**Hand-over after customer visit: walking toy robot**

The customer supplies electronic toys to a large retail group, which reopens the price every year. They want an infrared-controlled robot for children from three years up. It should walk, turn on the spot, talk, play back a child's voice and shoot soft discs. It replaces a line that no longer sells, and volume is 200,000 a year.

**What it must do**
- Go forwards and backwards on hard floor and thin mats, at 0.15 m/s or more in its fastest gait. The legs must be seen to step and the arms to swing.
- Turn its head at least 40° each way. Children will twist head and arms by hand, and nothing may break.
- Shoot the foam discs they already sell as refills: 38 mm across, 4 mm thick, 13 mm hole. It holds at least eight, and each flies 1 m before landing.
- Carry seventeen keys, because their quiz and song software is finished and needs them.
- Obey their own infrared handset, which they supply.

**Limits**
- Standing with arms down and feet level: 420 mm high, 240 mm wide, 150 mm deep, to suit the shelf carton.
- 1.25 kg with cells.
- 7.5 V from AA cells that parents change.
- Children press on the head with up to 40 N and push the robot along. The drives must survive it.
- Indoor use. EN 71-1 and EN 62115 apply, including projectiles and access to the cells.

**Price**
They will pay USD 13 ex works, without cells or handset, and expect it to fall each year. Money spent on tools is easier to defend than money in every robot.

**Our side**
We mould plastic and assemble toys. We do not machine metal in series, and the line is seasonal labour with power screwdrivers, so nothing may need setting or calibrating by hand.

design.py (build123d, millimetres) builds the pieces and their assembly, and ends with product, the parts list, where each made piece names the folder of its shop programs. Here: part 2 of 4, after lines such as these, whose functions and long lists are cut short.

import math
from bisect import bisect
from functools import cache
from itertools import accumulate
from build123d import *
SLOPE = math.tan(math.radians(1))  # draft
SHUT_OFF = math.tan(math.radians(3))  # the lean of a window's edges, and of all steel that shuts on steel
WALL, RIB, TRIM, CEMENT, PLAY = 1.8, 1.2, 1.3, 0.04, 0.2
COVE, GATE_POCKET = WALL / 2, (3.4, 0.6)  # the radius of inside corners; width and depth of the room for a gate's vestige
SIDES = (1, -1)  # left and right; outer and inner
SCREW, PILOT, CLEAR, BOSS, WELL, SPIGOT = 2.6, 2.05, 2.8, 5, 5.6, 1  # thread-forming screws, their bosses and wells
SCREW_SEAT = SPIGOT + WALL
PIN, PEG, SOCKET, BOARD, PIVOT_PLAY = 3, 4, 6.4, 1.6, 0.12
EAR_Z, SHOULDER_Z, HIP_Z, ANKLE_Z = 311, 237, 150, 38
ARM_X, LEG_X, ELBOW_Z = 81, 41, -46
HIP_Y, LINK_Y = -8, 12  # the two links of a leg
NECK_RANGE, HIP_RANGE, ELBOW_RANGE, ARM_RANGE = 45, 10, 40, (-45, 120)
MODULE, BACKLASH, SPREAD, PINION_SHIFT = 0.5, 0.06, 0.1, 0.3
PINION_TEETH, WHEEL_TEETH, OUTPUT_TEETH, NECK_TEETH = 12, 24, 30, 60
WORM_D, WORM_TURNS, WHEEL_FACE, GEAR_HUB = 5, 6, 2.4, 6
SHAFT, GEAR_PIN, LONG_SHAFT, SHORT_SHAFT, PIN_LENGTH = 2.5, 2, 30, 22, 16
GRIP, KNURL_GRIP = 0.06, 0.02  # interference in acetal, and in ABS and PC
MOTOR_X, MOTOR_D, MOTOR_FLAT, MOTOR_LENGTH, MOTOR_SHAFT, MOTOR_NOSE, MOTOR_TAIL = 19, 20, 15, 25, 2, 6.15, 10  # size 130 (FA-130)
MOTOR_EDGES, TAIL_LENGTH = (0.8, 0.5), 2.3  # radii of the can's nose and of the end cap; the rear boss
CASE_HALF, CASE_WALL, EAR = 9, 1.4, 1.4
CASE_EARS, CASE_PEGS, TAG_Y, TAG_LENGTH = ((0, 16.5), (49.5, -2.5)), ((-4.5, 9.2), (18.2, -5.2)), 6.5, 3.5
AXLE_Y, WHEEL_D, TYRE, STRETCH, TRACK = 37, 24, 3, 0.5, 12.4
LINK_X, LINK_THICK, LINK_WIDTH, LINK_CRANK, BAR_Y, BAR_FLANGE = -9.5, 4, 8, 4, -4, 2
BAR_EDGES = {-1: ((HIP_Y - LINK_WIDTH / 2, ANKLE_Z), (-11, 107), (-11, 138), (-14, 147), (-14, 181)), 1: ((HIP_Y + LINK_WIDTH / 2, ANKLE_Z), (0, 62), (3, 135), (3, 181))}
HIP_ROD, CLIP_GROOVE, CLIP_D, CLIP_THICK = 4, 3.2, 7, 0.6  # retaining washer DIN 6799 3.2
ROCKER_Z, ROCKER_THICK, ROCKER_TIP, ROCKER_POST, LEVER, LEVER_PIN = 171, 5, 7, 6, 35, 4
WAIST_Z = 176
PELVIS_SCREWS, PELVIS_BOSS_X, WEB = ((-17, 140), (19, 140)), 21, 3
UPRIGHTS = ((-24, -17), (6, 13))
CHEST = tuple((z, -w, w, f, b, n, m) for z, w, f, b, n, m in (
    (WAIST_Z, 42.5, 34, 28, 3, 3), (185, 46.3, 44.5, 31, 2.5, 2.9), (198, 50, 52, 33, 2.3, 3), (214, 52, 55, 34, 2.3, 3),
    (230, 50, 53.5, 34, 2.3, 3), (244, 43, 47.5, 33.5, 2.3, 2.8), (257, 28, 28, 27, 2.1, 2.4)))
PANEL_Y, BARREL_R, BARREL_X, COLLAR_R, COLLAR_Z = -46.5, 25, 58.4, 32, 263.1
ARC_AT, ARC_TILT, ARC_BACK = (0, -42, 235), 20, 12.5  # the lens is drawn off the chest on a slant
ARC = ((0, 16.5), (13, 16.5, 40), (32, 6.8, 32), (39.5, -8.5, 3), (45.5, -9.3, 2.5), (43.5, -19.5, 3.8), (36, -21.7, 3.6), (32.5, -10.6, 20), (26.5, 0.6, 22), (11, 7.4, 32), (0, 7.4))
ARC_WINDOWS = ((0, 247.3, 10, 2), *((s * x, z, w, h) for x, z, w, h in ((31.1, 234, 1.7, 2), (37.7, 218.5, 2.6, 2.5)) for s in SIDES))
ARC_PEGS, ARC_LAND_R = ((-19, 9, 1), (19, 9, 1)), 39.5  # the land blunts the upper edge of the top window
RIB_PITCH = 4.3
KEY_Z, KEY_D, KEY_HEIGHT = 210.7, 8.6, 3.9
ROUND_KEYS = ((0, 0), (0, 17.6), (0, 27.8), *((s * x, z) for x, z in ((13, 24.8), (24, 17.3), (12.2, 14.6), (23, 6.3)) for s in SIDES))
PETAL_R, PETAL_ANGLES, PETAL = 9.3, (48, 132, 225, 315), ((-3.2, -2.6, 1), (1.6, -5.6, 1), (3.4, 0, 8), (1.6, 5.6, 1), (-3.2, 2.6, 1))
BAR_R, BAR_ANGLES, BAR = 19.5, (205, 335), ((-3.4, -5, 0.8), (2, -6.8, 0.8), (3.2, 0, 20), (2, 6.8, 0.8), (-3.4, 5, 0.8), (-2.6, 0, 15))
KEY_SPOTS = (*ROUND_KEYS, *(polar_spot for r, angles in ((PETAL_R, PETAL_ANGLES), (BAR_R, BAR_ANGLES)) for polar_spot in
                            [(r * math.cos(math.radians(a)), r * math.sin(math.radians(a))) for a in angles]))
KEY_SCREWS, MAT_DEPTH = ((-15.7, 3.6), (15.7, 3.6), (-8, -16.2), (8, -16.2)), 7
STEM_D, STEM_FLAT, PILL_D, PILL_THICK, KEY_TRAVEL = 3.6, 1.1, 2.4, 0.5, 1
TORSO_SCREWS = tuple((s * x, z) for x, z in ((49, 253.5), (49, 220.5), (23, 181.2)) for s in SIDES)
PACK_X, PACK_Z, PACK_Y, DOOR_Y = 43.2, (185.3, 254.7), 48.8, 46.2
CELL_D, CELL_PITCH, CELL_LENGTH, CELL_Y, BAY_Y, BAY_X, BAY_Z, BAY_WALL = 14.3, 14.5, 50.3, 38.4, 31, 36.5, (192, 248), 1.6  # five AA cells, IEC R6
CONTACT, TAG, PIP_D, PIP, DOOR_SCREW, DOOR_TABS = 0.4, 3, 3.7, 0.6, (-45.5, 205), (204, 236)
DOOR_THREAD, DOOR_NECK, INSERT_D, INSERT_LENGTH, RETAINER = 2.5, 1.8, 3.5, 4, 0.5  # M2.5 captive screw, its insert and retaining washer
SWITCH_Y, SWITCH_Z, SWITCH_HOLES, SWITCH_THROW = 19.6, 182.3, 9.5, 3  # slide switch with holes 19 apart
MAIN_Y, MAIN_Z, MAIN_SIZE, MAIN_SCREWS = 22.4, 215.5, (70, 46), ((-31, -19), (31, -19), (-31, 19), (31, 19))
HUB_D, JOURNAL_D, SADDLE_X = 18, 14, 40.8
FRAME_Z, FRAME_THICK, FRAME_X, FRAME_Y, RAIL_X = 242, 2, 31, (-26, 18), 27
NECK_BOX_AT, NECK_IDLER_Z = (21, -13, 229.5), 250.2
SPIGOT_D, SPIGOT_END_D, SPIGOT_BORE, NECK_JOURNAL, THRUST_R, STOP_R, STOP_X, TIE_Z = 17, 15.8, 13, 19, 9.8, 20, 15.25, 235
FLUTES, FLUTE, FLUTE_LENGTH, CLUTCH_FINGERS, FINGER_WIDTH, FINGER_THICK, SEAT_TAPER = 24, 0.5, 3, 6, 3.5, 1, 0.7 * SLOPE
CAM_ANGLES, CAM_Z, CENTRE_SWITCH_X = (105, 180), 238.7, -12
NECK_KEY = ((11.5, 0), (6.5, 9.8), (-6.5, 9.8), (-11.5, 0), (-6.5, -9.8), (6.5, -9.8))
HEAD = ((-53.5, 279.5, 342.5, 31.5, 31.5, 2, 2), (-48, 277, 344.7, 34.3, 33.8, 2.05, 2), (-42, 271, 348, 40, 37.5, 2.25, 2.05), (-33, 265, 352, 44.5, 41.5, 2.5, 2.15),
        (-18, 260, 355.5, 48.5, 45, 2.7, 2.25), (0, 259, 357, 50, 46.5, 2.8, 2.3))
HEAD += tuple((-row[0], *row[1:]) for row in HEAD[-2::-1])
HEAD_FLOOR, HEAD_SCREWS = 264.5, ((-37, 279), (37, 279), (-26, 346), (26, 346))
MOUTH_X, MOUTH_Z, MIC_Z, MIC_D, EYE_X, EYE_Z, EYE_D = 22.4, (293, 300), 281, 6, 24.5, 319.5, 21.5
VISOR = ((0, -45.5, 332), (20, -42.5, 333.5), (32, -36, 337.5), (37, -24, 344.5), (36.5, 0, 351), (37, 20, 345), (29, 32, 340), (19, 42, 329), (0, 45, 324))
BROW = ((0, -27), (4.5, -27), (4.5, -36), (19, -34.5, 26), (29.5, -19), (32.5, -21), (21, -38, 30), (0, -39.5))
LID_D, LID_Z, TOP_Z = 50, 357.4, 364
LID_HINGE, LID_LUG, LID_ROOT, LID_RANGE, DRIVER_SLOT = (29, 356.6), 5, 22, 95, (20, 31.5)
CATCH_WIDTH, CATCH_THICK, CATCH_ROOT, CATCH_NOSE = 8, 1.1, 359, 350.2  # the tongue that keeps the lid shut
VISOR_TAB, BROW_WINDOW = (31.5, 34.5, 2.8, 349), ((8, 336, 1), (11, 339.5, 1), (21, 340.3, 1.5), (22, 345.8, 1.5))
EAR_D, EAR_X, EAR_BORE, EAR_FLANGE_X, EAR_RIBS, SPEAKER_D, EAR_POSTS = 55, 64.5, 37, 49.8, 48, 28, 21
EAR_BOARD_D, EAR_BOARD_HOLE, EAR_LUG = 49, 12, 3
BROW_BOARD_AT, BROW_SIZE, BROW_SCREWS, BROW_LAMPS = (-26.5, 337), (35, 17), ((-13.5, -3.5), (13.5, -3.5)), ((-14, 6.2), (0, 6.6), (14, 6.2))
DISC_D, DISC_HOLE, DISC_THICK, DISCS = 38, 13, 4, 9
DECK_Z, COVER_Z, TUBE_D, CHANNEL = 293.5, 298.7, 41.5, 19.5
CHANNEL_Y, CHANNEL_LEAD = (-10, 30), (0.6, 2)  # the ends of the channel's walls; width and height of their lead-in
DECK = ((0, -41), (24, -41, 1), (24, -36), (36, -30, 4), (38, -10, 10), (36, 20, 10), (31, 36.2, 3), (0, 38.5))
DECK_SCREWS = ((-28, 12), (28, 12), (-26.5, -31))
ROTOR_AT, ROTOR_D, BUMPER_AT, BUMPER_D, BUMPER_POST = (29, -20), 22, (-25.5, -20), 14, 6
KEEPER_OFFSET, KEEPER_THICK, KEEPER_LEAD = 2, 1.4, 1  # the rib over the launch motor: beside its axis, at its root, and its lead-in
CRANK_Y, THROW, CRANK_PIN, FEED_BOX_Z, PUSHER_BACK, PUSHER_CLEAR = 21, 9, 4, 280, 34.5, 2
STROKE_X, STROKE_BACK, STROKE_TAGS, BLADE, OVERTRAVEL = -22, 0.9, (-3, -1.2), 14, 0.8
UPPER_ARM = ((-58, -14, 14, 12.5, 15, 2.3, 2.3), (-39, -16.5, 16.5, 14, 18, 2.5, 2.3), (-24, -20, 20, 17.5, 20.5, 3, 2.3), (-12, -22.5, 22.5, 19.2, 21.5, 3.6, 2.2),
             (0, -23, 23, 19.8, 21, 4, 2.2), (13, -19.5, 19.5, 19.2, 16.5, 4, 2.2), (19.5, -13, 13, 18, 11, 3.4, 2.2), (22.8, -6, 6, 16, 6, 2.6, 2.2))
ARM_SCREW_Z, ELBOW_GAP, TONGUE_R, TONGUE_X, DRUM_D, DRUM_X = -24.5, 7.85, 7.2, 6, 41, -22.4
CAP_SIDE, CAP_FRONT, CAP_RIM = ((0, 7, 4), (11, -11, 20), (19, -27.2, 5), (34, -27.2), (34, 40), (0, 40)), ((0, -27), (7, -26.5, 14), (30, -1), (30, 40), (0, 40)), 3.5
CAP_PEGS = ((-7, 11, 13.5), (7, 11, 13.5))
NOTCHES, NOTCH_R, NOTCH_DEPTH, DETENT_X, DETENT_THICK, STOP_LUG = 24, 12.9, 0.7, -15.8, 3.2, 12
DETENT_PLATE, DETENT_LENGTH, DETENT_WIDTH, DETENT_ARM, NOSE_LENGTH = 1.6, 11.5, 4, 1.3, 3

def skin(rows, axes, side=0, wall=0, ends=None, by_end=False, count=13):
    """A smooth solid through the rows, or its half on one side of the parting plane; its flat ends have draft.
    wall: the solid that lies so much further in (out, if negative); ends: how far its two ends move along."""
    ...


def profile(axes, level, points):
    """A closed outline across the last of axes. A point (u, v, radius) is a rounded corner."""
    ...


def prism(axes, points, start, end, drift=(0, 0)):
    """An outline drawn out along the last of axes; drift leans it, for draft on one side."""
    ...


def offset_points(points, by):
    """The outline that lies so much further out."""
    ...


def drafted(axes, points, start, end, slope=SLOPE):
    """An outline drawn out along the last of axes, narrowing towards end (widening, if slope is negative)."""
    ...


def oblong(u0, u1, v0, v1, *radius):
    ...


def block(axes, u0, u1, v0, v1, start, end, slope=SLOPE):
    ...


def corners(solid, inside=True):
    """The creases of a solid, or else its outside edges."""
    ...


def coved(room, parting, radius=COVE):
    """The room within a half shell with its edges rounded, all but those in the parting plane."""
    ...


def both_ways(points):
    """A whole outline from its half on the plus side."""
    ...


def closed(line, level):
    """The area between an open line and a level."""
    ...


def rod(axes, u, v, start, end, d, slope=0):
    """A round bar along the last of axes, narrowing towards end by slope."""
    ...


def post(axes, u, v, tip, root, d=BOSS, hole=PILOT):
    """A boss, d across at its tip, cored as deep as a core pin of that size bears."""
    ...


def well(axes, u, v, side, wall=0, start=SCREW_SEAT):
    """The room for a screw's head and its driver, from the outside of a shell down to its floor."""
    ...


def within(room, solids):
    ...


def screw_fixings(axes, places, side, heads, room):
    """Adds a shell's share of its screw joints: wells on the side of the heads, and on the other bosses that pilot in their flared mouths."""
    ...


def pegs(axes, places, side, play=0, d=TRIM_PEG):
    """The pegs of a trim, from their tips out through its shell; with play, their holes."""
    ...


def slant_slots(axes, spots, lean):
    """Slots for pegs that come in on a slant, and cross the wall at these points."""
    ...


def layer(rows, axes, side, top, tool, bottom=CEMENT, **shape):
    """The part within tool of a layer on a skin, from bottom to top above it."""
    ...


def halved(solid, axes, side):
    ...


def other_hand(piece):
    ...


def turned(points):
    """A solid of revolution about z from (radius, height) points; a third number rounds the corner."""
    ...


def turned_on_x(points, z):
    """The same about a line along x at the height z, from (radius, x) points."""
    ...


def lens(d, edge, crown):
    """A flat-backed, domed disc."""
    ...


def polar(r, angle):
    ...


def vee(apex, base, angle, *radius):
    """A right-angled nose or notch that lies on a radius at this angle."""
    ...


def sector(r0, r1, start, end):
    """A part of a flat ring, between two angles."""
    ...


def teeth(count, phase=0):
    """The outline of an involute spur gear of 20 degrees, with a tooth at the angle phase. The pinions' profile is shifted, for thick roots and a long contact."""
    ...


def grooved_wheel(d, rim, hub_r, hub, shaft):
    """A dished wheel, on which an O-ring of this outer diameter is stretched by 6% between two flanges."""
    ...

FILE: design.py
def make_hip_frame():
    """A ribbed web between the pelvis halves. It holds the hip rods and the rocker's post, and its two heads hang in the torso's floor. Tubes and ribs are rounded into it."""
    (front, front_in), (back_in, back), head, top = *UPRIGHTS, WAIST_Z + WALL + 0.5, ROCKER_Z - ROCKER_THICK / 2 - 0.15
    tip, rib, root = LEG_X + LINK_X - LINK_THICK / 2 - PLAY, 2.4, 1.2
    with BuildPart() as part:
        for s in SIDES:
            add([rod("yzx", y, HIP_Z, s * tip, 0, HIP_ROD + 3.4, -0.6 * SLOPE) for y in (HIP_Y, LINK_Y)])
            add(block("yzx", HIP_Y, LINK_Y, HIP_Z - 1.5, HIP_Z + 1.5, 0, s * (tip - BAR_FLANGE - PLAY - WEB / 2), 0.6 * SLOPE))
        fillet(corners(part.solid()), WEB / 2)
        add(prism("yzx", [(front, 135, 3), (24.5, 135, 3), (24.5, 147, 5), (back, 162, 5), (back, head + 2), (back_in, head + 2), (back_in, top, root),
                          (front_in, top, root), (front_in, head + 2), (front, head + 2)], -WEB / 2, WEB / 2))
        fillet(corners(part.solid()), root)
        add(rod("xyz", 0, HIP_Y, ROCKER_Z - 7, WAIST_Z - PLAY, ROCKER_POST))
        for s in SIDES:
            add([block("yzx", a, b, head, head + 2, s * WEB / 2, s * 7) for a, b in UPRIGHTS])
            for y, e in ((front, 1), (back, -1)):
                foot = y + e * (rib + 2 * root)
                plan = [(0, y), (s * 8, y), (s * 8, y + e * (rib - 0.1)), (s * WEB / 2, y + e * rib, root), (s * WEB / 2, foot), (0, foot)]
                add(prism("xyz", plan, HIP_Z - 1, WAIST_Z) & block("yzx", y, y + e * (rib + 1.1 * root), HIP_Z, WAIST_Z - 0.4, s * WEB / 2, s * 7))
        add([rod("yzx", y, HIP_Z, s * tip, s * 2.8, HIP_ROD + 0.55, 0.55 * SLOPE) for y in (HIP_Y, LINK_Y) for s in SIDES], mode=Mode.SUBTRACT)
        add([rod("yzx", y, HIP_Z, -5, 5, HIP_ROD - KNURL_GRIP) for y in (HIP_Y, LINK_Y)] + [rod("yzx", y, z, -3, 3, BOSS + PLAY) for y, z in PELVIS_SCREWS], mode=Mode.SUBTRACT)
    return part.part


def make_rocker():
    """Keeps the legs opposed: each ball lies in the window of a leg bar."""
    reach, face = LEG_X + LINK_X, ROCKER_THICK / 2
    with BuildPart() as part:
        extrude(profile("xyz", 0, both_ways([(0, -8.5), (reach - 3, -2.7), (reach, -2.7), (reach, 2.7), (reach - 3, 2.7), (0, 8.5)])), face, both=True)
        add([Solid.make_sphere(ROCKER_TIP / 2, Plane((s * reach, 0, 0))) & block("xyz", -reach - 2, reach + 2, -5, 5, -face, face, 0) for s in SIDES])
        add([drafted("xyz", [(s * 5.6, -4.6, 0.8), (s * 18, -2, 0.8), (s * 18, 2, 0.8), (s * 5.6, 4.6, 0.8)], e * face, e * 1.1) for s in SIDES for e in SIDES], mode=Mode.SUBTRACT)
        add(rod("xyz", 0, 0, 0, WAIST_Z - ROCKER_Z - PLAY, ROCKER_POST + 3.8, SLOPE))
        Hole((ROCKER_POST + PIVOT_PLAY) / 2)
    return part.part


# ---------------------------------------------------------------- Torso
KEYPAD = Plane((0, PANEL_Y + WALL, KEY_Z), x_dir=(1, 0, 0), z_dir=(0, -1, 0)).location
KEY_PLACES = {"round": [KEYPAD * Pos(x, y) for x, y in ROUND_KEYS],
              "petal": [KEYPAD * Rot(0, 0, a) * Pos(PETAL_R, 0) for a in PETAL_ANGLES], "bar": [KEYPAD * Rot(0, 0, a) * Pos(BAR_R, 0) for a in BAR_ANGLES]}


@cache
def torso_body(side, wall=0):
    """Chest, shoulder barrels, collar and backpack, or the room within them."""
    r, x = BARREL_R - wall, BARREL_X - wall
    end = [(r, x + 0.1), (0, x + 0.1)] if wall else [(r, x - 4), (r + 2.2, x - 3.7, 1.6), (r + 2.2, x + 0.1, 1.6), (0, x + 0.1)]
    barrel = turned_on_x([*((p[0], -p[1], *p[2:]) for p in end[::-1]), *end], SHOULDER_Z) & block("xzy", -x, x, 200, 270, 0, side * 30)
    collar = rod("xyz", 0, 0, 240, 270, 2 * (COLLAR_R - wall)) & prism("xzy", oblong(-40, 40, 230, COLLAR_Z - wall), 0, side * 40, (0, -0.6 * SLOPE))
    with BuildPart() as part:
        add(skin(CHEST, "zxy", side, wall))
        if side > 0:
            add(drafted("xzy", oblong(wall - PACK_X, PACK_X - wall, PACK_Z[0] + wall, PACK_Z[1] - wall, 4 - wall), 5, DOOR_Y - wall if wall else PACK_Y))
        else:
            add(rod("xzy", 0, KEY_Z, PANEL_Y + wall, -80, 200), mode=Mode.SUBTRACT)
            fillet(part.faces().filter_by(Plane.XZ).sort_by(Axis.Y)[0].edges(), 10 - wall)
        add([barrel, collar])
    return part.part


def torso_skin(side):
    """The outside, with its creases rounded."""
    body = torso_body(side).solid()
    return body.fillet(COVE, corners(body))


BAR_LEAN = math.tan(math.radians(HIP_RANGE))
BAR_SWEEP = {s: abs(edge[-1][0] - HIP_Y) / math.cos(math.radians(HIP_RANGE)) + (WAIST_Z - 2 - HIP_Z) * BAR_LEAN + 0.05 for s, edge in BAR_EDGES.items()}


def torso_openings(side):
    """Journals for neck and shoulders; slots in the floor for the hip frame, the legs' leads and the leg bars, which stop flat on their slanted ends."""
    bar, floor = LEG_X + LINK_X, (WAIST_Z - 2, WAIST_Z + WALL + 1.5)

    def slot(x, half, depth, lean=0):
        mouth = half + (depth + 2) * SHUT_OFF
        return prism("xyz", [(x - mouth, -2 * side), (x + mouth, -2 * side), (x + half, side * depth), (x - half, side * depth)], *floor, (0, side * lean))

    journals = [rod("xyz", 0, 0, COLLAR_Z - 3, COLLAR_Z + 1, NECK_JOURNAL + 0.3), *(rod("yzx", 0, SHOULDER_Z, s * (BARREL_X - 3), s * (BARREL_X + 1), JOURNAL_D + 0.3) for s in SIDES)]
    return [*journals, slot(0, WEB / 2 + 0.05, UPRIGHTS[1][1] + 0.1 if side > 0 else 0.1 - UPRIGHTS[0][0]),
            *(slot(s * bar, LINK_THICK / 2 + 0.15, BAR_SWEEP[side] + side * HIP_Y, BAR_LEAN) for s in SIDES), *(slot(s * 14, 2, 9) for s in SIDES if side > 0)]


def torso_fittings(side):
    """What the two shells share: saddles for the shoulder hubs, and rails with flared slots for the neck frame."""
    edge, low, high = FRAME_Y[side > 0], FRAME_Z - 0.1, FRAME_Z + FRAME_THICK + 0.1
    slot = prism("yzx", [(edge - side * d, z) for d, z in ((5.2, low - 1), (4, low), (1.9, low), (1.9, high), (4, high), (5.2, high + 1))], -40, 40)
    saddles = [block("xzy", s * (SADDLE_X - 1), s * (SADDLE_X + 1), SHOULDER_Z - 12, SHOULDER_Z + 12, side * 45, 0, 0.55 * SLOPE) for s in SIDES]
    rails = [block("xzy", s * (RAIL_X - 0.9), s * (RAIL_X + 0.9), low - 2.7, high + 2.7, side * 45, edge - side * 5, 0.55 * SLOPE) for s in SIDES]
    return [*(saddle.cut(rod("yzx", 0, SHOULDER_Z, -50, 50, HUB_D + 0.3)) for saddle in saddles), *(rail.cut(slot) for rail in rails)]


def key_outline(kind, grow):
    return Face(Wire.make_circle(KEY_D / 2 + grow)) if kind == "round" else profile("xyz", 0, offset_points({"petal": PETAL, "bar": BAR}[kind], grow))


def key_holes():
    return [Solid.extrude(key_outline(kind, PLAY), (0, 0, 5)).moved(place * Pos(0, 0, -1)) for kind, places in KEY_PLACES.items() for place in places]


def key_seats(grow=0):
    """Room for the flanges of the outer keys, where the panel rounds off."""
    return [Solid.extrude(key_outline("round", 0.9 + grow), (0, 0, -3)).moved(KEYPAD * Pos(x, y, grow)) for x, y in ROUND_KEYS if math.hypot(x, y) > 23]


def make_chest():
    bosses = [*(post("xzy", x, z, 0, -55) for x, z in TORSO_SCREWS[:4]), *(post("xzy", x, KEY_Z + z, PANEL_Y + WALL + MAT_DEPTH, PANEL_Y) for x, z in KEY_SCREWS),
              *(post("xzy", x, z, 0, -55).fuse(block("xzy", x - 1.3, x + 1.3, WAIST_Z, z - 1.6, -45, 0, 0.55 * SLOPE)) for x, z in TORSO_SCREWS[4:])]
    ribs = [drafted("xzy", oblong(k * RIB_PITCH - 1, k * RIB_PITCH + 1, 186, 191 - 0.15 * k * k, 0.8), PANEL_Y + 2.6, PANEL_Y - 0.6) for k in range(-3, 4)]
    with BuildPart() as part:
        add(torso_skin(-1))
        add([coved(torso_body(-1, WALL), Plane.XZ), *torso_openings(-1)], mode=Mode.SUBTRACT, clean=False)
        add([*within(torso_body(-1, WALL / 2), torso_fittings(-1) + bosses), *(post("xzy", x, z, SPIGOT, 0) for x, z in TORSO_SCREWS), *ribs], clean=False)
        add([*key_holes(), *key_seats(), *arc_windows()], mode=Mode.SUBTRACT, clean=False)
    return part.part


def arc_windows():
    """For the lamps of the chest arc, and for its pegs."""
    windows = [drafted("xzy", oblong(x - w, x + w, z - h, z + h, 1), -32, -50, -SLOPE) for x, z, w, h in ARC_WINDOWS]
    x, z, w, h = ARC_WINDOWS[0]
    land = block("xzy", x - w + 0.4, x + w - 0.4, z, z + h + 1, -36, -50, -SLOPE).cut(rod("xyz", 0, 0, z - 1, z + 2 * h + 1, 2 * ARC_LAND_R))
    return windows + [land] + slant_slots("xzy", [(ARC_PLACE * Pos(x, tip - 2.5, z)).position for x, z, tip in ARC_PEGS], 0.65)


def bay(wall=0):
    return drafted("xzy", oblong(-BAY_X - wall, BAY_X + wall, BAY_Z[0] - wall, BAY_Z[1] + wall, 1 + wall), BAY_Y - wall, DOOR_Y + 5, -SLOPE)


def cell_room():
    """The bay less the ribs between the cells, rounded at its floor."""
    ribs = [drafted("xzy", oblong(x + 6.6, x + 7.9, BAY_Z[0] + 9, BAY_Z[1] - 9, 0.5), BAY_Y - 0.5, BAY_Y + 3.2) for x in CELL_X[:4]]
    room = bay().cut(*ribs).solid()
    return room.fillet(BAY_WALL / 2, room.faces().sort_by(Axis.Y)[0].edges())


def tab_slots():
    return [block("yzx", DOOR_Y - 0.1, DOOR_Y + 1.45, z - 4.3, z + 4.3, PACK_X + 1, PACK_X - 4.5, 0.55 * SLOPE) for z in DOOR_TABS]


INSERT_Y = DOOR_Y - RETAINER - PLAY
CELL_X = [(k - 2) * CELL_PITCH for k in range(5)]
TAG_PLACES = [(x, z) for x in CELL_X for z in (BAY_Z[0] + CONTACT / 2, BAY_Z[1] - CONTACT / 2)]


def make_back():
    room = torso_body(1, WALL / 2)
    with BuildPart() as part:
        add(torso_skin(1))
        add([coved(torso_body(1, WALL).cut(bay(BAY_WALL)), Plane.XZ), *torso_openings(1)], mode=Mode.SUBTRACT)
        add(within(room, torso_fittings(1)))
        screw_fixings("xzy", TORSO_SCREWS, 1, 1, room)
        add(rod("xzy", *DOOR_SCREW, DOOR_Y, 10, 2 * INSERT_D + 0.4, -0.6 * SLOPE).cut(room))
        add([cell_room(), block("xzy", -PACK_X - 6, PACK_X - 4, PACK_Z[0] + 3.3, PACK_Z[1] - 3.3, DOOR_Y, PACK_Y + 1, -SLOPE), *tab_slots()], mode=Mode.SUBTRACT)
        add([rod("xzy", *DOOR_SCREW, DOOR_Y, INSERT_Y, 5.3), rod("xzy", *DOOR_SCREW, DOOR_Y, INSERT_Y - INSERT_LENGTH, INSERT_D - 0.08),
             rod("xzy", *DOOR_SCREW, DOOR_Y, DOOR_Y - 23.5, 3.1, 0.6 * SLOPE)], mode=Mode.SUBTRACT)
        add([block("xzy", x - TAG / 2, x + TAG / 2, z - CONTACT / 2, z + CONTACT / 2, BAY_Y + 1, BAY_Y - 2, 0) for x, z in TAG_PLACES], mode=Mode.SUBTRACT)
        add([post("xzy", x, MAIN_Z + z, MAIN_Y, BAY_Y - 1) for x, z in MAIN_SCREWS])
        add(within(room, [post("xzy", s * SWITCH_HOLES, SWITCH_Z, SWITCH_Y, 40) for s in SIDES]))
        add(drafted("xzy", oblong(-3.4, 3.4, SWITCH_Z - 1.8, SWITCH_Z + 1.8, 0.6), 24, 36, -SLOPE), mode=Mode.SUBTRACT)
        add(within(room, [block("xzy", s * (STOP_X - 0.2), s * (STOP_X + 1.6), COLLAR_Z - 6, COLLAR_Z, 32, 10.5, 0.55 * SLOPE) for s in SIDES]))
    return part.part


ARC_PLACE = Pos(*ARC_AT) * Rot(-ARC_TILT, 0, 0)


def arc_skin(rise):
    return skin(CHEST, "zxy", -1, -rise).moved(ARC_PLACE.inverse())


def arc_seat():
    return arc_skin(CEMENT).cut(*pegs("xzy", ARC_PEGS, -1))


def arc_blank():
    return arc_skin(2.4) & drafted("xzy", both_ways(ARC), ARC_BACK, -14)


def make_chest_arc():
    with BuildPart() as part:
        add(arc_blank())
        add(arc_seat(), mode=Mode.SUBTRACT)
    return part.part


def stem_flat(start, end):
    return block("xyz", -3, 3, -3, -STEM_FLAT, start, end, 0)


def key(kind):
    """Pushed on the stem of its dome. A flat in the socket keeps a round key upright."""
    socket = rod("xyz", 0, 0, -1, 1.6, STEM_D, SLOPE)
    with BuildPart() as part:
        loft([key_outline(kind, grow).moved(Pos(0, 0, z)) for grow, z in ((0, 0), (-0.06, KEY_HEIGHT - 0.4), (-0.45, KEY_HEIGHT))], ruled=True)
        extrude(key_outline(kind, 0.6), 1, dir=(0, 0, -1))
        add(socket.cut(stem_flat(-2, 2)) if kind == "round" else socket, mode=Mode.SUBTRACT)
    return part.part


def make_round_key():
    return key("round")


def make_petal_key():
    return key("petal")


def make_bar_key():
    return key("bar")


def dome_room(grow=0):
    return turned([(0, -0.1), (3.2 + grow, -0.1), (3.2 + grow, 0.9), (1.3 + grow, 2.5 + grow), (0, 2.5 + grow)])

def make_contact_mat():
    """Seventeen collapsing domes, moulded over the carbon pills that close two pads of the key board each."""
    outline = ((0, 32.4), (4.5, 32.4, 2), (15.5, 29.4, 3), (28.4, 20, 3), (28.2, 7, 2), (23, -12, 3), (12, -20.2, 3), (0, -20.2))
    with BuildPart() as part:
        extrude(profile("xyz", 0, both_ways(outline)), 1, dir=(0, 0, 1))
        with Locations(*KEY_SPOTS):
            add(turned([(0, 1), (3.9, 1), (STEM_D / 2 + 0.09, 3), (STEM_D / 2 - 0.01, MAT_DEPTH + 1.6), (0, MAT_DEPTH + 1.6)]))
            add(dome_room().cut(rod("xyz", 0, 0, KEY_TRAVEL + PILL_THICK, 3, PILL_D)), mode=Mode.SUBTRACT)
        with Locations(*ROUND_KEYS):
            add(stem_flat(MAT_DEPTH - 1.2, MAT_DEPTH + 2), mode=Mode.SUBTRACT)
        with Locations(*KEY_SCREWS):
            Hole(BOSS / 2 + PLAY)
    return part.part


def make_battery_door():
    """Two tabs latch under the rim on one side; a captive screw holds the lug on the other. Two ribs keep the cells down."""
    low, high, top = PACK_Z[0] + 3.5, PACK_Z[1] - 3.5, PACK_Y - 0.2
    with BuildPart() as part:
        add(drafted("xzy", oblong(1 - PACK_X, PACK_X - 4.2, low, high, 1.5), DOOR_Y, top))
        add([block("xzy", PACK_X - 5, PACK_X - 1.4, z - 4, z + 4, DOOR_Y, DOOR_Y + 1.3) for z in DOOR_TABS])
        add(drafted("xzy", oblong(DOOR_SCREW[0] - 3.7, -PACK_X + 3, DOOR_SCREW[1] - 6, DOOR_SCREW[1] + 6, 2), DOOR_Y, DOOR_Y + 2))
        add([block("xzy", 4 - BAY_X, BAY_X - 1, z - 0.6, z + 0.6, DOOR_Y, BAY_Y + CELL_PITCH + 0.1) for z in DOOR_TABS])
        add(rod("xzy", *DOOR_SCREW, DOOR_Y, top, CLEAR), mode=Mode.SUBTRACT)
        add(rod("xzy", 0, low - 2, top - 0.5, top + 0.8, 44, SLOPE) & block("xzy", -30, 30, low + 1, high, DOOR_Y, top + 2, 0))
        add([drafted("xzy", oblong(x - 1, x + 1, low + 4, low + 17 - x * x / 30, 0.9), top - 0.3, top + 1, -SLOPE) for x in (-12.5, -7.5, -2.5, 2.5, 7.5, 12.5)], mode=Mode.SUBTRACT)
        line = [(-38, high - 13), (-22, high - 13), (-12, high - 23), (12, high - 23), (22, high - 13), (38, high - 13)]
        add(prism("xzy", [*line, *((x, z - 1) for x, z in line[::-1])], top - 0.4, top + 1), mode=Mode.SUBTRACT)
    return part.part


# ---------------------------------------------------------------- Neck
def crossing(centre, r0, r1):
    """The point that lies r0 from the origin and r1 from centre, to the left of the line to it."""
    c = complex(*centre[:2])
    along = (abs(c) ** 2 + r0 ** 2 - r1 ** 2) / (2 * abs(c))
    point = c / abs(c) * complex(along, math.sqrt(r0 ** 2 - along ** 2))
    return point.real, point.imag


NECK_IDLER = crossing(NECK_BOX_AT, MODULE * (NECK_TEETH + PINION_TEETH) / 2 + SPREAD, MODULE * (WHEEL_TEETH + PINION_TEETH) / 2 + SPREAD)
NECK_BOX = Pos(*NECK_BOX_AT) * Rot(0, 0, 180)
FRAME_TOP, NECK_GATE = FRAME_Z + FRAME_THICK, (*polar(12, -26), NECK_IDLER_Z + GEAR_HUB - GATE_POCKET[1])

CENTRE_SWITCH_Y = SPIGOT_END_D / 2 - OVERTRAVEL + 0.2


def make_neck_frame():
    ears = [tuple((NECK_BOX * Pos(*ear)).position)[:2] for ear in CASE_EARS]
    with BuildPart() as part:
        with BuildSketch(Plane.XY.offset(FRAME_Z)):
            add(profile("xyz", 0, oblong(-FRAME_X - 1, FRAME_X, *FRAME_Y, 1.5)))
            with Locations((ears[0][0], FRAME_Y[0])):
                SlotCenterToCenter(7, 7, rotation=90)
            with Locations(*((s * RAIL_X, y) for s in SIDES for y in FRAME_Y)):
                Rectangle(1.8, 4, mode=Mode.SUBTRACT)
            Circle((SPIGOT_END_D + PLAY) / 2, mode=Mode.SUBTRACT)
            with Locations(NECK_BOX_AT[:2]):
                Circle((SHAFT + 0.15) / 2, mode=Mode.SUBTRACT)
        extrude(amount=FRAME_THICK)
        add([post("xyz", x, y, NECK_BOX_AT[2] + EAR, FRAME_Z) for x, y in ears] + [rod("xyz", *NECK_IDLER, FRAME_Z, FRAME_Z - 3, BOSS, SLOPE)])
        add(block("xyz", CENTRE_SWITCH_X - 7, CENTRE_SWITCH_X, CENTRE_SWITCH_Y + 3.6 + CEMENT, CENTRE_SWITCH_Y + 4.8, FRAME_Z, FRAME_Z - 2))
        add(rod("xyz", *NECK_IDLER, FRAME_Z - 3, FRAME_TOP, GEAR_PIN - KNURL_GRIP), mode=Mode.SUBTRACT)
    return part.part


def make_neck_spigot():
    """Keyed in the head between two flanges; it turns in the collar and the neck frame, and the head's leads pass through it.
    The cam at its foot presses the centre switch while the head looks to the right. Its lowest flange bears on the gear's hub only, and stands clear of the gear's gate."""
    seat, end, journal, gear_top = SPIGOT_D / 2, SPIGOT_END_D / 2, NECK_JOURNAL / 2, NECK_IDLER_Z + GEAR_HUB + 0.2
    flange = lambda r, z0, z1, root: [(root, z0), (r, z0 + 0.1), (r, z1 - 0.1), (root, z1)]
    neck = seat + SEAT_TAPER * (gear_top - FRAME_TOP - 0.6)
    with BuildPart() as part:
        add(turned([(0, FRAME_Z), (end - 0.3, FRAME_Z), (end, FRAME_Z + 0.3), (end, FRAME_TOP + 0.1), (seat, FRAME_TOP + 0.6),
                    (neck, gear_top), (THRUST_R, gear_top + 0.03), (THRUST_R + 0.4, gear_top + 0.45), *flange(16, gear_top + 0.45, gear_top + 1.8, neck)[1:],
                    *flange(16, COLLAR_Z - 3.8, COLLAR_Z - WALL - 0.2, journal), *flange(13, COLLAR_Z, HEAD_FLOOR, journal),
                    *flange(16, HEAD_FLOOR + WALL + 0.2, HEAD_FLOOR + WALL + 1.9, journal), (0, HEAD_FLOOR + WALL + 1.9)]))
        add(Solid.extrude(sector(1, end, *CAM_ANGLES).moved(Pos(0, 0, CAM_Z)), (0, 0, FRAME_Z + 0.5 - CAM_Z)))
        add(prism("xyz", NECK_KEY, HEAD_FLOOR - 0.3, HEAD_FLOOR + WALL + 0.5))
        add(block("xzy", -1.6, 1.6, gear_top + 0.7, COLLAR_Z - 2.7, 8, STOP_R))
        add([prism("xyz", vee(seat - FLUTE, seat + 0.2, 360 * k / FLUTES), FRAME_TOP, FRAME_TOP + FLUTE_LENGTH) for k in range(FLUTES)], mode=Mode.SUBTRACT)
        add(spigot_bore(), mode=Mode.SUBTRACT)
    return part.part


def spigot_bore():
    return rod("xyz", 0, 0, 300, CAM_Z - 2, SPIGOT_BORE + 1.2, 0.6 * SLOPE)


def neck_gear_bore():
    """It has the taper of the spigot's seat."""
    return rod("xyz", 0, 0, FRAME_TOP, NECK_IDLER_Z + GEAR_HUB, SPIGOT_D + PIVOT_PLAY, -SEAT_TAPER)


def make_neck_gear():
    """Its hub is the slip clutch: six fingers hang along the spigot, and their noses ride out of its flutes at 0.12 N m, either way round."""
    bore, low, top, tip = (SPIGOT_D + PIVOT_PLAY) / 2, NECK_IDLER_Z + 1.9, NECK_IDLER_Z + GEAR_HUB, FRAME_TOP + 0.1
    root, half = top - 2, FINGER_WIDTH / 2
    with BuildPart() as part:
        extrude(teeth(NECK_TEETH).moved(Pos(0, 0, low)), top - low)
        add(rod("xyz", 0, 0, low, root, 26, SLOPE), mode=Mode.SUBTRACT)
        with PolarLocations(0, CLUTCH_FINGERS):
            add(block("xyz", bore - 1, bore + 2, -half, half, root, tip, 0.55 * SLOPE) & rod("xyz", 0, 0, root, tip, 2 * (bore + FINGER_THICK) + 0.25, SEAT_TAPER))
        add([neck_gear_bore(), rod("xyz", *NECK_GATE, top, GATE_POCKET[0])], mode=Mode.SUBTRACT)
        add([prism("xyz", vee(SPIGOT_D / 2 - FLUTE, bore + 0.3, 360 * k / CLUTCH_FINGERS, 0.2), tip, FRAME_TOP + FLUTE_LENGTH - 0.4) for k in range(CLUTCH_FINGERS)])
    return part.part


def make_neck_pinion():
    with BuildPart() as part:
        extrude(teeth(PINION_TEETH), 1.5, both=True)
        add(rod("xyz", 0, 0, 0, FRAME_TOP + 0.3 - NECK_IDLER_Z, 4.7))
        Hole((SHAFT - GRIP) / 2)
    return part.part


# ---------------------------------------------------------------- Head
def head_skin(side, wall=0):
    return skin(HEAD, "xzy", side, wall, by_end=True, count=19)


@cache
def head_body(side, wall=0):
    return head_skin(side, wall).cut(prism("xzy", oblong(-70, 70, 240, HEAD_FLOOR + wall), 0, side * 60, (0, 0.6 * SLOPE)))


def head_openings():
    """For the magazine, the ears, the key of the neck spigot and the tabs of the visor."""
    x0, x1, depth, tip = VISOR_TAB
    return [*(block("xzy", s * (x0 - 0.1), s * (x1 + 0.1), tip - 1, tip + 6, -depth - 0.1, depth + 0.1, 0) for s in SIDES), rod("xyz", 0, 0, 345, 362, TUBE_D + 0.6), prism("xyz", offset_points(NECK_KEY, 0.1), HEAD_FLOOR - 1, HEAD_FLOOR + WALL + 1),
            *(rod("yzx", 0, EAR_Z, s * (EAR_FLANGE_X - 2), s * 56, EAR_D + 0.4) for s in SIDES)]


def head_shell(side):
    room = head_body(side, WALL / 2)
    with BuildPart() as part:
        add(head_body(side))
        for s in SIDES:
            add(halved(turned_on_x([(29, s * 48.1), (35.5, s * 48.4, 2), (35.5, s * 52.6, 2), (29, s * 52.9)], EAR_Z), "xzy", side))
        add(head_body(side, WALL), mode=Mode.SUBTRACT)
        x, edge, notch = EAR_FLANGE_X - 0.1, -37 if side < 0 else 33, EAR_LUG / 2 + 0.15
        ear_rib = block("xzy", -60, 60, EAR_Z - 8, EAR_Z + 8, side * 45, 0).cut(block("xzy", -61, 61, EAR_Z - notch, EAR_Z + notch, side * (EAR_D / 2 + 1.8), 0, -4 * SLOPE))
        for s in SIDES:
            add(within(room, [turned_on_x([(20, s * (x - 1.1)), (40, s * (x - 1.5)), (40, s * (x + 0.1)), (20, s * (x - 0.1))], EAR_Z) & ear_rib]))
            add(within(room, [block("xzy", s * 13.2, s * 14.8, z0, z1, side * 52, edge) for z0, z1 in ((DECK_Z - 7, DECK_Z - 1.85), (COVER_Z + 1.45, COVER_Z + 7))]))
        add(head_openings(), mode=Mode.SUBTRACT)
        if side > 0:
            screw_fixings("xzy", HEAD_SCREWS, side, 1, room)
        else:
            add(within(room, [post("xzy", x, z, 0, -55) for x, z in HEAD_SCREWS]) + [post("xzy", x, z, SPIGOT, 0) for x, z in HEAD_SCREWS])
    return part.part


def mouth(grow=0):
    return block("xzy", -MOUTH_X - grow, MOUTH_X + grow, MOUTH_Z[0] - grow, MOUTH_Z[1] + grow, DECK[0][1] - 0.1, -55, -SLOPE)


def eye_disc(s, d=EYE_D):
    return rod("xzy", s * EYE_X, EYE_Z, -30, -55, d)


def brow_window():
    """The lamps shine through it into the brow light; the receiver looks through its lower part and the visor, whose dye passes infrared."""
    return drafted("xzy", both_ways(BROW_WINDOW), -26, -50, -SHUT_OFF)


def motor_keeper():
    """A rib that passes over the launch motor's rear boss as the head is closed, and keeps the motor in its socket."""
    x, tip, low = ROTOR_AT[0] + KEEPER_OFFSET, ROTOR_AT[1], COVER_Z + BOARD + MOTOR_LENGTH + TAIL_LENGTH + PLAY
    rib = block("xzy", x - KEEPER_THICK / 2, x + KEEPER_THICK / 2, low, LID_Z, DECK[0][1], tip, 0.55 * SLOPE)
    return rib.chamfer(KEEPER_LEAD, None, rib.edges().group_by(Axis.Y)[-1].sort_by(Axis.Z)[:1])


def make_face_shell():
    room = head_body(-1, WALL / 2)
    with BuildPart() as part:
        add(head_shell(-1))
        add(within(room, [block("xzy", -MOUTH_X - 1.6, MOUTH_X + 1.6, MOUTH_Z[0] - 1.6, MOUTH_Z[1] + 1.6, DECK[0][1] - 0.1, -55, -SLOPE), post("xzy", 0, MIC_Z, -39.5, -55, MIC_D + 2.8, MIC_D + 0.25),
                          *(post("xzy", x, BROW_BOARD_AT[1] + z, BROW_BOARD_AT[0] - BOARD, -55) for x, z in BROW_SCREWS), motor_keeper()]))
        add([mouth(), brow_window(), rod("xzy", 0, MIC_Z, -40, -55, 1.8)], mode=Mode.SUBTRACT)
        add([layer(HEAD, "xzy", -1, 1, eye_disc(s, EYE_D + 0.3), -0.5, by_end=True, count=19) for s in SIDES], mode=Mode.SUBTRACT)
    return part.part


def make_skull():
    return head_shell(1)


def eye_blank():
    return head_skin(-1, -0.55) & eye_disc(1)


def make_left_eye():
    with BuildPart() as part:
        add(eye_blank())
        add(head_skin(-1, 0.5 - CEMENT), mode=Mode.SUBTRACT)
    return part.part


def make_right_eye():
    return other_hand(make_left_eye())


def visor_cone():
    """The visor's edge, seen from the middle of the head."""
    wires = [Wire(Edge.make_spline([Vector(x, y, z - EAR_Z) * (rise / (z - EAR_Z)) + Vector(0, 0, EAR_Z) for x, y, z in both_ways(VISOR)], periodic=True)) for rise in (6, 56)]
    return Solid.make_loft(wires, ruled=True)


def visor_blank(side):
    """The front half has the slot for the brow light; the rear half the hinge and the stop of the lid, and slots to the upper screws of the head."""
    (y, z), lug = LID_HINGE, LID_LUG + PLAY
    with BuildPart() as part:
        add(head_skin(0, -1.4) & visor_cone())
        add(turned([(0, 345), (LID_D / 2 + 0.6, 345), (LID_D / 2 - 0.8, LID_Z), (0, LID_Z)]))
        add(prism("yzx", [(0, 300), (0, 348), (side * 17 * SLOPE, 365), (-side * 80, 365), (-side * 80, 300)], -60, 60), mode=Mode.SUBTRACT)
        add(rod("xyz", 0, 0, 340, 360, TUBE_D + 0.6, -0.6 * SLOPE), mode=Mode.SUBTRACT)
        if side < 0:
            add(drafted("xyz", offset_points(both_ways(BROW), 0.1), 336, 356, -0.6 * SLOPE), mode=Mode.SUBTRACT)
        else:
            add([drafted("xyz", oblong(min(s * lug, s * (lug + 2.8)), max(s * lug, s * (lug + 2.8)), y - 3.6, y + 4.9, 0.6), z - 12, z + 2.8, 0.55 * SLOPE) for s in SIDES])
            add(block("xyz", -lug - 1, lug + 1, y + 2.75, y + 4.8, z - 12, z + 2.8, 0.55 * SLOPE))
            add([block("xyz", -lug + 0.05, lug - 0.05, LID_ROOT - 4, y, z - 1, LID_Z + 1, -0.55 * SLOPE), rod("yzx", y, z, -10, 10, GEAR_PIN - KNURL_GRIP)], mode=Mode.SUBTRACT)
            add([drafted("xyz", oblong(u - 3, u + 3, *DRIVER_SLOT, 2.9), v - 8, v + 8, -SLOPE) for u, v in HEAD_SCREWS[2:]], mode=Mode.SUBTRACT)
    return part.part


def visor_seat(side):
    """The head, less the two tabs that dip into its notches."""
    x0, x1, depth, tip = VISOR_TAB
    return head_skin(0, -CEMENT).cut(*(block("xyz", s * x0, s * x1, side * 0.2, side * depth, tip + 6, tip) for s in SIDES))


def visor(side):
    with BuildPart() as part:
        add(visor_blank(side))
        add(visor_seat(side), mode=Mode.SUBTRACT)
    return part.part


def make_front_visor():
    return visor(-1)


def make_rear_visor():
    return visor(1)


def brow_blank():
    """Its tips stop short of the slot's ends, to leave room for the gate."""
    tip = max(p[0] for p in BROW) - 0.5
    return head_skin(-1, -1.7) & drafted("xyz", offset_points(both_ways(BROW), 0.1), 336, 356, 0.6 * SLOPE) & block("xyz", -tip, tip, -50, 0, 336, 356, 0.6 * SLOPE)


def make_brow_light():
    with BuildPart() as part:
        add(brow_blank())
        add(head_skin(-1, -CEMENT), mode=Mode.SUBTRACT)
    return part.part


def lid_room(wall=1.6):
    return lens(LID_D - 2 * wall - 1, 0.3, TOP_Z - LID_Z - wall).moved(Pos(0, 0, LID_Z))


def nail_notch():
    return rod("xzy", 0, LID_Z - 12.1, -LID_D / 2 - 1, 4 - LID_D / 2, 26)


def lid_catch():
    """A springy tongue. Its nose lies in the magazine's mouth, lower than the hinge, so it has to give way by 0.5 mm before the lid lifts: about 2 N at the nail notch."""
    face, nose = TUBE_D / 2 - 1.75, CATCH_NOSE
    ring = turned([(face - CATCH_THICK, CATCH_ROOT + 1), (face + 0.45, CATCH_ROOT + 1), (face + 0.4, LID_Z), (face, LID_Z - 0.6), (face, nose + 1),
                   (face + 0.4, nose, 0.6), (face - 0.6, nose - 1.4), (face - CATCH_THICK + 0.1, nose - 1.4)])
    return ring & block("xyz", -CATCH_WIDTH / 2, CATCH_WIDTH / 2, -LID_D / 2, 0, TOP_Z, nose - 2)


def make_lid():
    y, z = LID_HINGE
    with BuildPart() as part:
        add(lens(LID_D, 1.6, TOP_Z - LID_Z).moved(Pos(0, 0, LID_Z)))
        add([lid_room(), nail_notch()], mode=Mode.SUBTRACT)
        add(lid_catch())
        add(prism("yzx", [(LID_ROOT - 3, LID_Z), (LID_ROOT - 0.5, LID_Z), (LID_ROOT + 0.5, z - 0.8), (y - 2.6, z - 0.8), (y - 2.6, z - 2.6, 1.7), (y + 2.6, z - 2.6, 2.5),
                          (y + 2.6, z + 2.6, 2.5), (LID_ROOT + 0.5, z + 2.6), (LID_ROOT - 3, z + 3.4)], -LID_LUG, LID_LUG))
        add(rod("yzx", y, z, -10, 10, GEAR_PIN + PLAY), mode=Mode.SUBTRACT)
    return part.part


# ---------------------------------------------------------------- Ear: along z, at its distance from the middle of the head
def make_ear_ring():
    """Two lugs behind its flange lie in notches of the head's ribs, so that it can't turn; two ribs inside clock the grille."""
    r, bore, x = EAR_D / 2, EAR_BORE / 2, EAR_FLANGE_X
    with BuildPart() as part:
        add(turned([(r - 1.8, x), (r + 1.6, x), (r + 1.6, x + 1.2), (r, x + 1.2), (r - 0.9, EAR_X, 2), (bore + 0.3, EAR_X, 1), (bore, EAR_X - 3.4),
                    (bore + 1.5, EAR_X - 3.4), (bore + 1.7, EAR_X - 1.6), (r - 2.6, EAR_X - 1.6, 0.6)]))
        with PolarLocations(0, EAR_RIBS):
            add(Solid.make_cylinder(2.5, 11, Plane((r + 2.1, 0, x + 4.4), z_dir=(-0.068, 0, 1))), mode=Mode.SUBTRACT)
        add([block("xyz", s * (r - 1.8), s * (r + 1.5), -EAR_LUG / 2, EAR_LUG / 2, x, x - 1.6) for s in SIDES])
        add([block("xyz", EAR_POSTS, r - 2, s * (BOSS + 1) / 2, s * (BOSS / 2 + 1.9), EAR_X - 1.2, GRILLE_X - 1.3) for s in SIDES])
    return part.part


GRILLE_X, EAR_BOARD_X = EAR_X - 3.4, EAR_FLANGE_X + 1.2


def make_ear_grille():
    """A slotted dome; behind it the speaker's socket and two bosses for the lamp board."""
    with BuildPart() as part:
        add(lens(EAR_BORE - 0.3, 1.2, 3).moved(Pos(0, 0, GRILLE_X - CEMENT)))
        with BuildSketch(Plane.XY.offset(GRILLE_X - CEMENT)):
            Circle(EAR_BORE / 2 + 1.4)
            SlotCenterToCenter(2 * EAR_POSTS, BOSS + 0.8)
        extrude(amount=-1.3)
        add(post("xyz", 0, 0, GRILLE_X - 5.5, GRILLE_X - 1, SPEAKER_D + 2.6, SPEAKER_D + 0.2))
        add([post("xyz", s * EAR_POSTS, 0, EAR_BOARD_X + BOARD, GRILLE_X - 1) for s in SIDES])
        add(rod("xyz", 0, 0, GRILLE_X - 2, GRILLE_X + 0.6, SPEAKER_D - 2.4), mode=Mode.SUBTRACT)
        with BuildSketch(Plane.XY.offset(GRILLE_X)):
            for k in range(-3, 4):
                with Locations((0, 3.5 * k)):
                    SlotOverall(2 * math.sqrt(12.2 ** 2 - (3.5 * k) ** 2), 1.6)
        extrude(amount=4, mode=Mode.SUBTRACT)
    return part.part


# ---------------------------------------------------------------- Launcher
FEED_BOX = Pos(0, CRANK_Y, FEED_BOX_Z) * Rot(0, 0, -90)
LAUNCH_MOTOR = Pos(*ROTOR_AT, COVER_Z + BOARD) * Rot(0, 0, math.degrees(math.atan2(ROTOR_AT[1], ROTOR_AT[0])) + 90) * Rot(180, 0, 0)
CRANK_D = 2 * THROW + CRANK_PIN + 1


def make_launcher_deck():
    """The channel's walls open wider than the magazine's bore at the top, so that no disc lands on them."""
    wide, high = CHANNEL_LEAD
    with BuildPart() as part:
        extrude(profile("xyz", DECK_Z, both_ways(DECK)), 2, dir=(0, 0, -1))
        for s in SIDES:
            add(block("xyz", s * CHANNEL, s * (CHANNEL + 1.4), *CHANNEL_Y, DECK_Z, COVER_Z, 0.55 * SLOPE))
            add(drafted("xyz", [(s * (CHANNEL + 1), -32), (s * MOUTH_X, -40.5), (s * (MOUTH_X + 1.4), -40.5), (s * (CHANNEL + 2.4), -32)], DECK_Z, COVER_Z, 0.55 * SLOPE))
        add(prism("xzy", both_ways([(CHANNEL, COVER_Z - high), (CHANNEL + wide, COVER_Z)]), *CHANNEL_Y), mode=Mode.SUBTRACT)
        add(block("xyz", STROKE_X - 5, STROKE_X, PUSHER_BACK + STROKE_BACK + CEMENT, PUSHER_BACK + STROKE_BACK + 0.95, DECK_Z, DECK_Z + 2))
        add([post("xyz", x, y, COVER_Z, DECK_Z - 1.5) for x, y in DECK_SCREWS] + [post("xyz", *BUMPER_AT, COVER_Z, DECK_Z - 0.5, BUMPER_POST, 3)])
        add([rod("xyz", x, y, COVER_Z - 5, DECK_Z - 2, PILOT - 0.1) for x, y in DECK_SCREWS], mode=Mode.SUBTRACT)
        add([post("xyz", *tuple((FEED_BOX * Pos(*ear)).position)[:2], FEED_BOX_Z + EAR, DECK_Z - 2) for ear in CASE_EARS])
        add([rod("xyz", 0, CRANK_Y, DECK_Z - 2, DECK_Z, CRANK_D + 1.2), rod("xyz", *ROTOR_AT, DECK_Z - 2, DECK_Z, 4)], mode=Mode.SUBTRACT)
    return part.part


def motor_outline(grow=0):
    with BuildSketch() as outline:
        Circle(MOTOR_D / 2 + grow)
        Rectangle(30, MOTOR_FLAT + 2 * grow, mode=Mode.INTERSECT)
    return outline.face()


def magazine_bore(wall=0):
    return rod("xyz", 0, 0, LID_Z - 1, COVER_Z, TUBE_D - 3 + 2 * wall, -0.55 * SLOPE)


def make_launcher_cover():
    """Roofs the disc's way, and carries the magazine and the socket of the launch motor."""
    with BuildPart() as part:
        extrude(profile("xyz", COVER_Z, both_ways(DECK)), BOARD, dir=(0, 0, 1))
        add(magazine_bore(1.5))
        extrude(motor_outline(2.5).moved(LAUNCH_MOTOR), BOARD, dir=(0, 0, -1))
        extrude(motor_outline(1.5).moved(LAUNCH_MOTOR), 9, dir=(0, 0, 1), taper=0.6)
        extrude(motor_outline(-0.04).moved(LAUNCH_MOTOR), 3, dir=(0, 0, 1), mode=Mode.SUBTRACT)
        extrude(motor_outline(-0.04).moved(Pos(0, 0, 3) * LAUNCH_MOTOR), 6, dir=(0, 0, 1), taper=-0.6, mode=Mode.SUBTRACT)
        fillet(corners(part.solid()).filter_by(Plane.XY), 0.75)
        add([magazine_bore(), rod("xyz", *ROTOR_AT, COVER_Z, COVER_Z + 2, MOTOR_NOSE + 0.2), *(rod("xyz", x, y, COVER_Z, COVER_Z + 2, CLEAR) for x, y in DECK_SCREWS)], mode=Mode.SUBTRACT)
    return part.part


def make_rotor():
    return grooved_wheel(ROTOR_D, 2.1, 2.4, 2.1, MOTOR_SHAFT)


def ring(d, hole, thick):
    with BuildPart() as part:
        Cylinder(d / 2, thick, align=(Align.CENTER, Align.CENTER, Align.MIN))
        Hole(hole / 2)
    return part.part


def make_bumper():
    return ring(BUMPER_D, BUMPER_POST - STRETCH, DISC_THICK)


def make_disc():
    return ring(DISC_D, DISC_HOLE, DISC_THICK)


def make_crank():
    """Lies flush in the deck; z = 0 is the deck's top."""
    with BuildPart() as part:
        add([rod("xyz", 0, 0, -PLAY, -2, CRANK_D), rod("xyz", 0, 0, -1, FEED_BOX_Z + CASE_HALF + PLAY - DECK_Z, 6, SLOPE), rod("xyz", 0, THROW, -1, 2.8, CRANK_PIN)])
        Hole((SHAFT - GRIP) / 2)
    return part.part


def make_pusher():
    """A yoke that the crank's pin slides to and fro; its hollow nose draws back behind the magazine's bore and takes the lowest disc, and its nub works the stroke switch."""
    with BuildPart() as part:
        with BuildSketch():
            add(profile("xyz", 0, oblong(PLAY - CHANNEL, CHANNEL - PLAY, 9 + PUSHER_CLEAR, PUSHER_BACK, 1)))
            with Locations((0, PUSHER_CLEAR)):
                Circle(DISC_D / 2 + 0.5, mode=Mode.SUBTRACT)
            with Locations((STROKE_X + BLADE - 1.5, PUSHER_BACK + OVERTRAVEL - 1.2)):
                Circle(1.2)
            with Locations((0, CRANK_Y + THROW)):
                SlotCenterToCenter(2 * THROW + 1, CRANK_PIN + PLAY, mode=Mode.SUBTRACT)
        extrude(amount=3)
        add([block("xyz", s * 15.5, s * (CHANNEL - PLAY), 27.5, PUSHER_BACK - 1, 3, COVER_Z - DECK_Z - 0.3).cut(block("xyz", s * 12, s * (CHANNEL - 1.6), 21, PUSHER_BACK - 2.4, 3, 6, 0)) for s in SIDES])
    return part.part


# ---------------------------------------------------------------- Upper arm: the origin lies on the shoulder's axis
def elbow_end(side, inset=0, lean=1):
    """All beyond the end of the upper arm: two faces, which the forearm meets at the ends of its range."""
    gap, (dy, dz) = ELBOW_GAP - inset, polar(32, 180 - ELBOW_RANGE)
    ridge = -gap * math.tan(math.radians(ELBOW_RANGE / 2))
    line = [(ridge + dy, ELBOW_Z - gap + dz), (ridge, ELBOW_Z - gap, gap - 0.2), (30, ELBOW_Z - gap)]
    return prism("yzx", closed(line, -70), 0, side * 30, (0, lean * 0.8 * SLOPE))


def tongue_slot(side):
    r, z = TONGUE_R + 0.3, ELBOW_Z
    return drafted("yzx", [(r, z - 10), (r, z + r, r - 0.3), (-3.5, z + r, 3), (-14.9, z - 5.5), (-10, z - 10)], side * (TONGUE_X + 0.25), 0, -SHUT_OFF)


def drum(wall=0):
    """Carries the inner half out to the flange of the torso."""
    return rod("yzx", 0, 0, DRUM_X + wall, -5, DRUM_D - 2 * wall, -SLOPE)


@cache
def arm_body(side, wall=0):
    body = skin(UPPER_ARM, "zyx", side, wall, count=17)
    return body if side > 0 else body.fuse(drum(wall))


def arm_room(side, wall):
    return arm_body(side, wall).cut(elbow_end(side, wall))


def upper_arm(side):
    room = skin(UPPER_ARM, "zyx", 0, WALL / 2, count=17) if side > 0 else arm_body(side, WALL / 2)
    with BuildPart() as part:
        add(arm_body(side))
        add(skin(UPPER_ARM, "zyx", side, -0.9, count=17) & elbow_end(side, 2.8, -1))
        add(elbow_end(side), mode=Mode.SUBTRACT)
        add([arm_room(side, WALL), tongue_slot(side)], mode=Mode.SUBTRACT)
        if side > 0:
            add(within(room, [post("yzx", 0, ARM_SCREW_Z, -SPIGOT, 40), rod("yzx", 0, ELBOW_Z, -TONGUE_X - SPIGOT, 40, BOSS, -0.55 * SLOPE),
                              *(block("yzx", -u, u, ELBOW_Z - v, ELBOW_Z + v, 20, TONGUE_X + 1.2) for u, v in ((4.4, 1), (1, 4.4)))]))
            add([rod("yzx", 0, ELBOW_Z, -TONGUE_X - SPIGOT, TONGUE_X + 3, PILOT, 0.6 * SLOPE), *pegs("yzx", CAP_PEGS, side, 0.1)], mode=Mode.SUBTRACT)
        else:
            screw_fixings("yzx", [(0, ARM_SCREW_Z)], side, -1, room)
            add(within(room, [well("yzx", 0, ELBOW_Z, side, RIB, TONGUE_X), rod("yzx", 0, 0, DETENT_X - 0.1, -30, JOURNAL_D + 3.4, -SLOPE), notch_ring()]))
            add(shoulder_stops())
            add([well("yzx", 0, ELBOW_Z, side, 0, TONGUE_X + SCREW_SEAT), rod("yzx", 0, ELBOW_Z, 0, -TONGUE_X - SPIGOT, BOSS + PLAY), rod("yzx", 0, ELBOW_Z, 0, -12, CLEAR),
                 journal_bore()], mode=Mode.SUBTRACT)
    return part.part


def journal_bore(wall=0):
    return rod("yzx", 0, 0, DETENT_X - 0.1, -40, JOURNAL_D + 0.1 + 2 * wall, -1.2 * SLOPE)


def notch_ring():
    """The notches in which the detent holds the arm."""
    mouth_x = DETENT_X + DETENT_PLATE + DETENT_LENGTH
    notches = [drafted("yzx", vee(NOTCH_R + NOTCH_DEPTH, NOTCH_R - 0.5, 360 * k / NOTCHES), mouth_x, mouth_x - NOSE_LENGTH - 0.6, 0.55 * SLOPE) for k in range(NOTCHES)]
    return rod("yzx", 0, 0, mouth_x, -30, 2 * NOTCH_R + 3.6, -SLOPE).cut(rod("yzx", 0, 0, mouth_x, -30, 2 * NOTCH_R + 0.12, 1.5 * SLOPE), *notches)


def shoulder_stops():
    """Two ribs between journal and notch ring, which the detent's lug meets at the ends of the arm's range."""
    faces = [(90 + end + s * (STOP_LUG + 0.2), s) for end, s in zip(ARM_RANGE, (-1, 1))]
    return [drafted("yzx", [polar(r, a + s * d) for r, d in ((8.2, 0), (13.4, 0), (13.4, 11), (8.2, 17))], DRUM_X + WALL / 2, DETENT_X - 0.3, 1.2 * SLOPE) for a, s in faces]


def cap_blank(side):
    """A dome with a raised rim. The inner half has a sleeve round the drum."""
    cover = prism("yzx", both_ways(CAP_SIDE), 0, side * 30, (0, 2 * SLOPE)) & prism("xzy", both_ways(CAP_FRONT), -30, 30)
    rim = skin(UPPER_ARM, "zyx", side, -TRIM - 0.8, count=17).cut(prism("yzx", offset_points(both_ways(CAP_SIDE), -CAP_RIM), 0, side * 30, (0, -2 * SLOPE)))
    return arm_body(side, -TRIM).fuse(rim) & (cover if side > 0 else cover & rod("yzx", 0, 0, DRUM_X + 0.1, 1, 100))


def cap_seat(side):
    whole = skin(UPPER_ARM, "zyx", 0, -CEMENT, count=17)
    return whole.cut(*pegs("yzx", CAP_PEGS, side)) if side > 0 else whole.fuse(drum(-CEMENT))


def shoulder_cap(side):
    with BuildPart() as part:
        add(cap_blank(side))
        add(cap_seat(side), mode=Mode.SUBTRACT)
    return part.part


def make_outer_shoulder_cap():
    return shoulder_cap(1)


def make_inner_shoulder_cap():
    return shoulder_cap(-1)


LEVER_X = LEG_X + LINK_X + LINK_THICK / 2 + 0.8 - ARM_X

def hub_room(wall=0):
    return rod("yzx", 0, 0, LEVER_X, BARREL_X - WALL - ARM_X - 2.4, HUB_D - 3.6 + wall, 0.6 * SLOPE).fuse(rod("yzx", 0, 0, LEVER_X, DETENT_X - 2 + wall / 2, JOURNAL_D - 3.2 + wall, 0.6 * SLOPE))


def make_arm_lever():
    """The shoulder's hub. Its pin rides in the fork of the leg bar, and the square at its other end turns the detent."""
    with BuildPart() as part:
        with BuildSketch(Plane.YZ.offset(LEVER_X)):
            Circle(HUB_D / 2 + 1)
            Polygon((-6, 0), (-3.5, -LEVER), (3.5, -LEVER), (6, 0), align=None)
            with Locations((0, -LEVER)):
                Circle(3.5)
        extrude(amount=2.8)
        add([rod("yzx", 0, -LEVER, LEVER_X + 1, LEVER_X - LINK_THICK - 1.3, LEVER_PIN), rod("yzx", 0, 0, LEVER_X + 1, BARREL_X - WALL - ARM_X - 0.3, HUB_D + 0.05, 0.6 * SLOPE),
             rod("yzx", 0, 0, LEVER_X + 1, DETENT_X, JOURNAL_D + 0.5, 0.55 * SLOPE), block("yzx", -3, 3, -3, 3, DETENT_X, DETENT_X + 1.9, 0)])
        add(hub_room().cut(rod("yzx", 0, 0, DETENT_X - 6, 0, BOSS, -SLOPE)), mode=Mode.SUBTRACT)
        add(rod("yzx", 0, 0, DETENT_X + 2, DETENT_X - 6, PILOT), mode=Mode.SUBTRACT)
    return part.part


def beyond_finger(s):
    """All outside a finger of the detent, which leans out towards its tip."""
    tip, out = DETENT_X + DETENT_PLATE + DETENT_LENGTH, NOTCH_R - 0.8
    return prism("yxz", [(s * (out - 0.7), DETENT_X), (s * out, tip), (s * 17, tip), (s * 17.7, DETENT_X)], -6, 6)
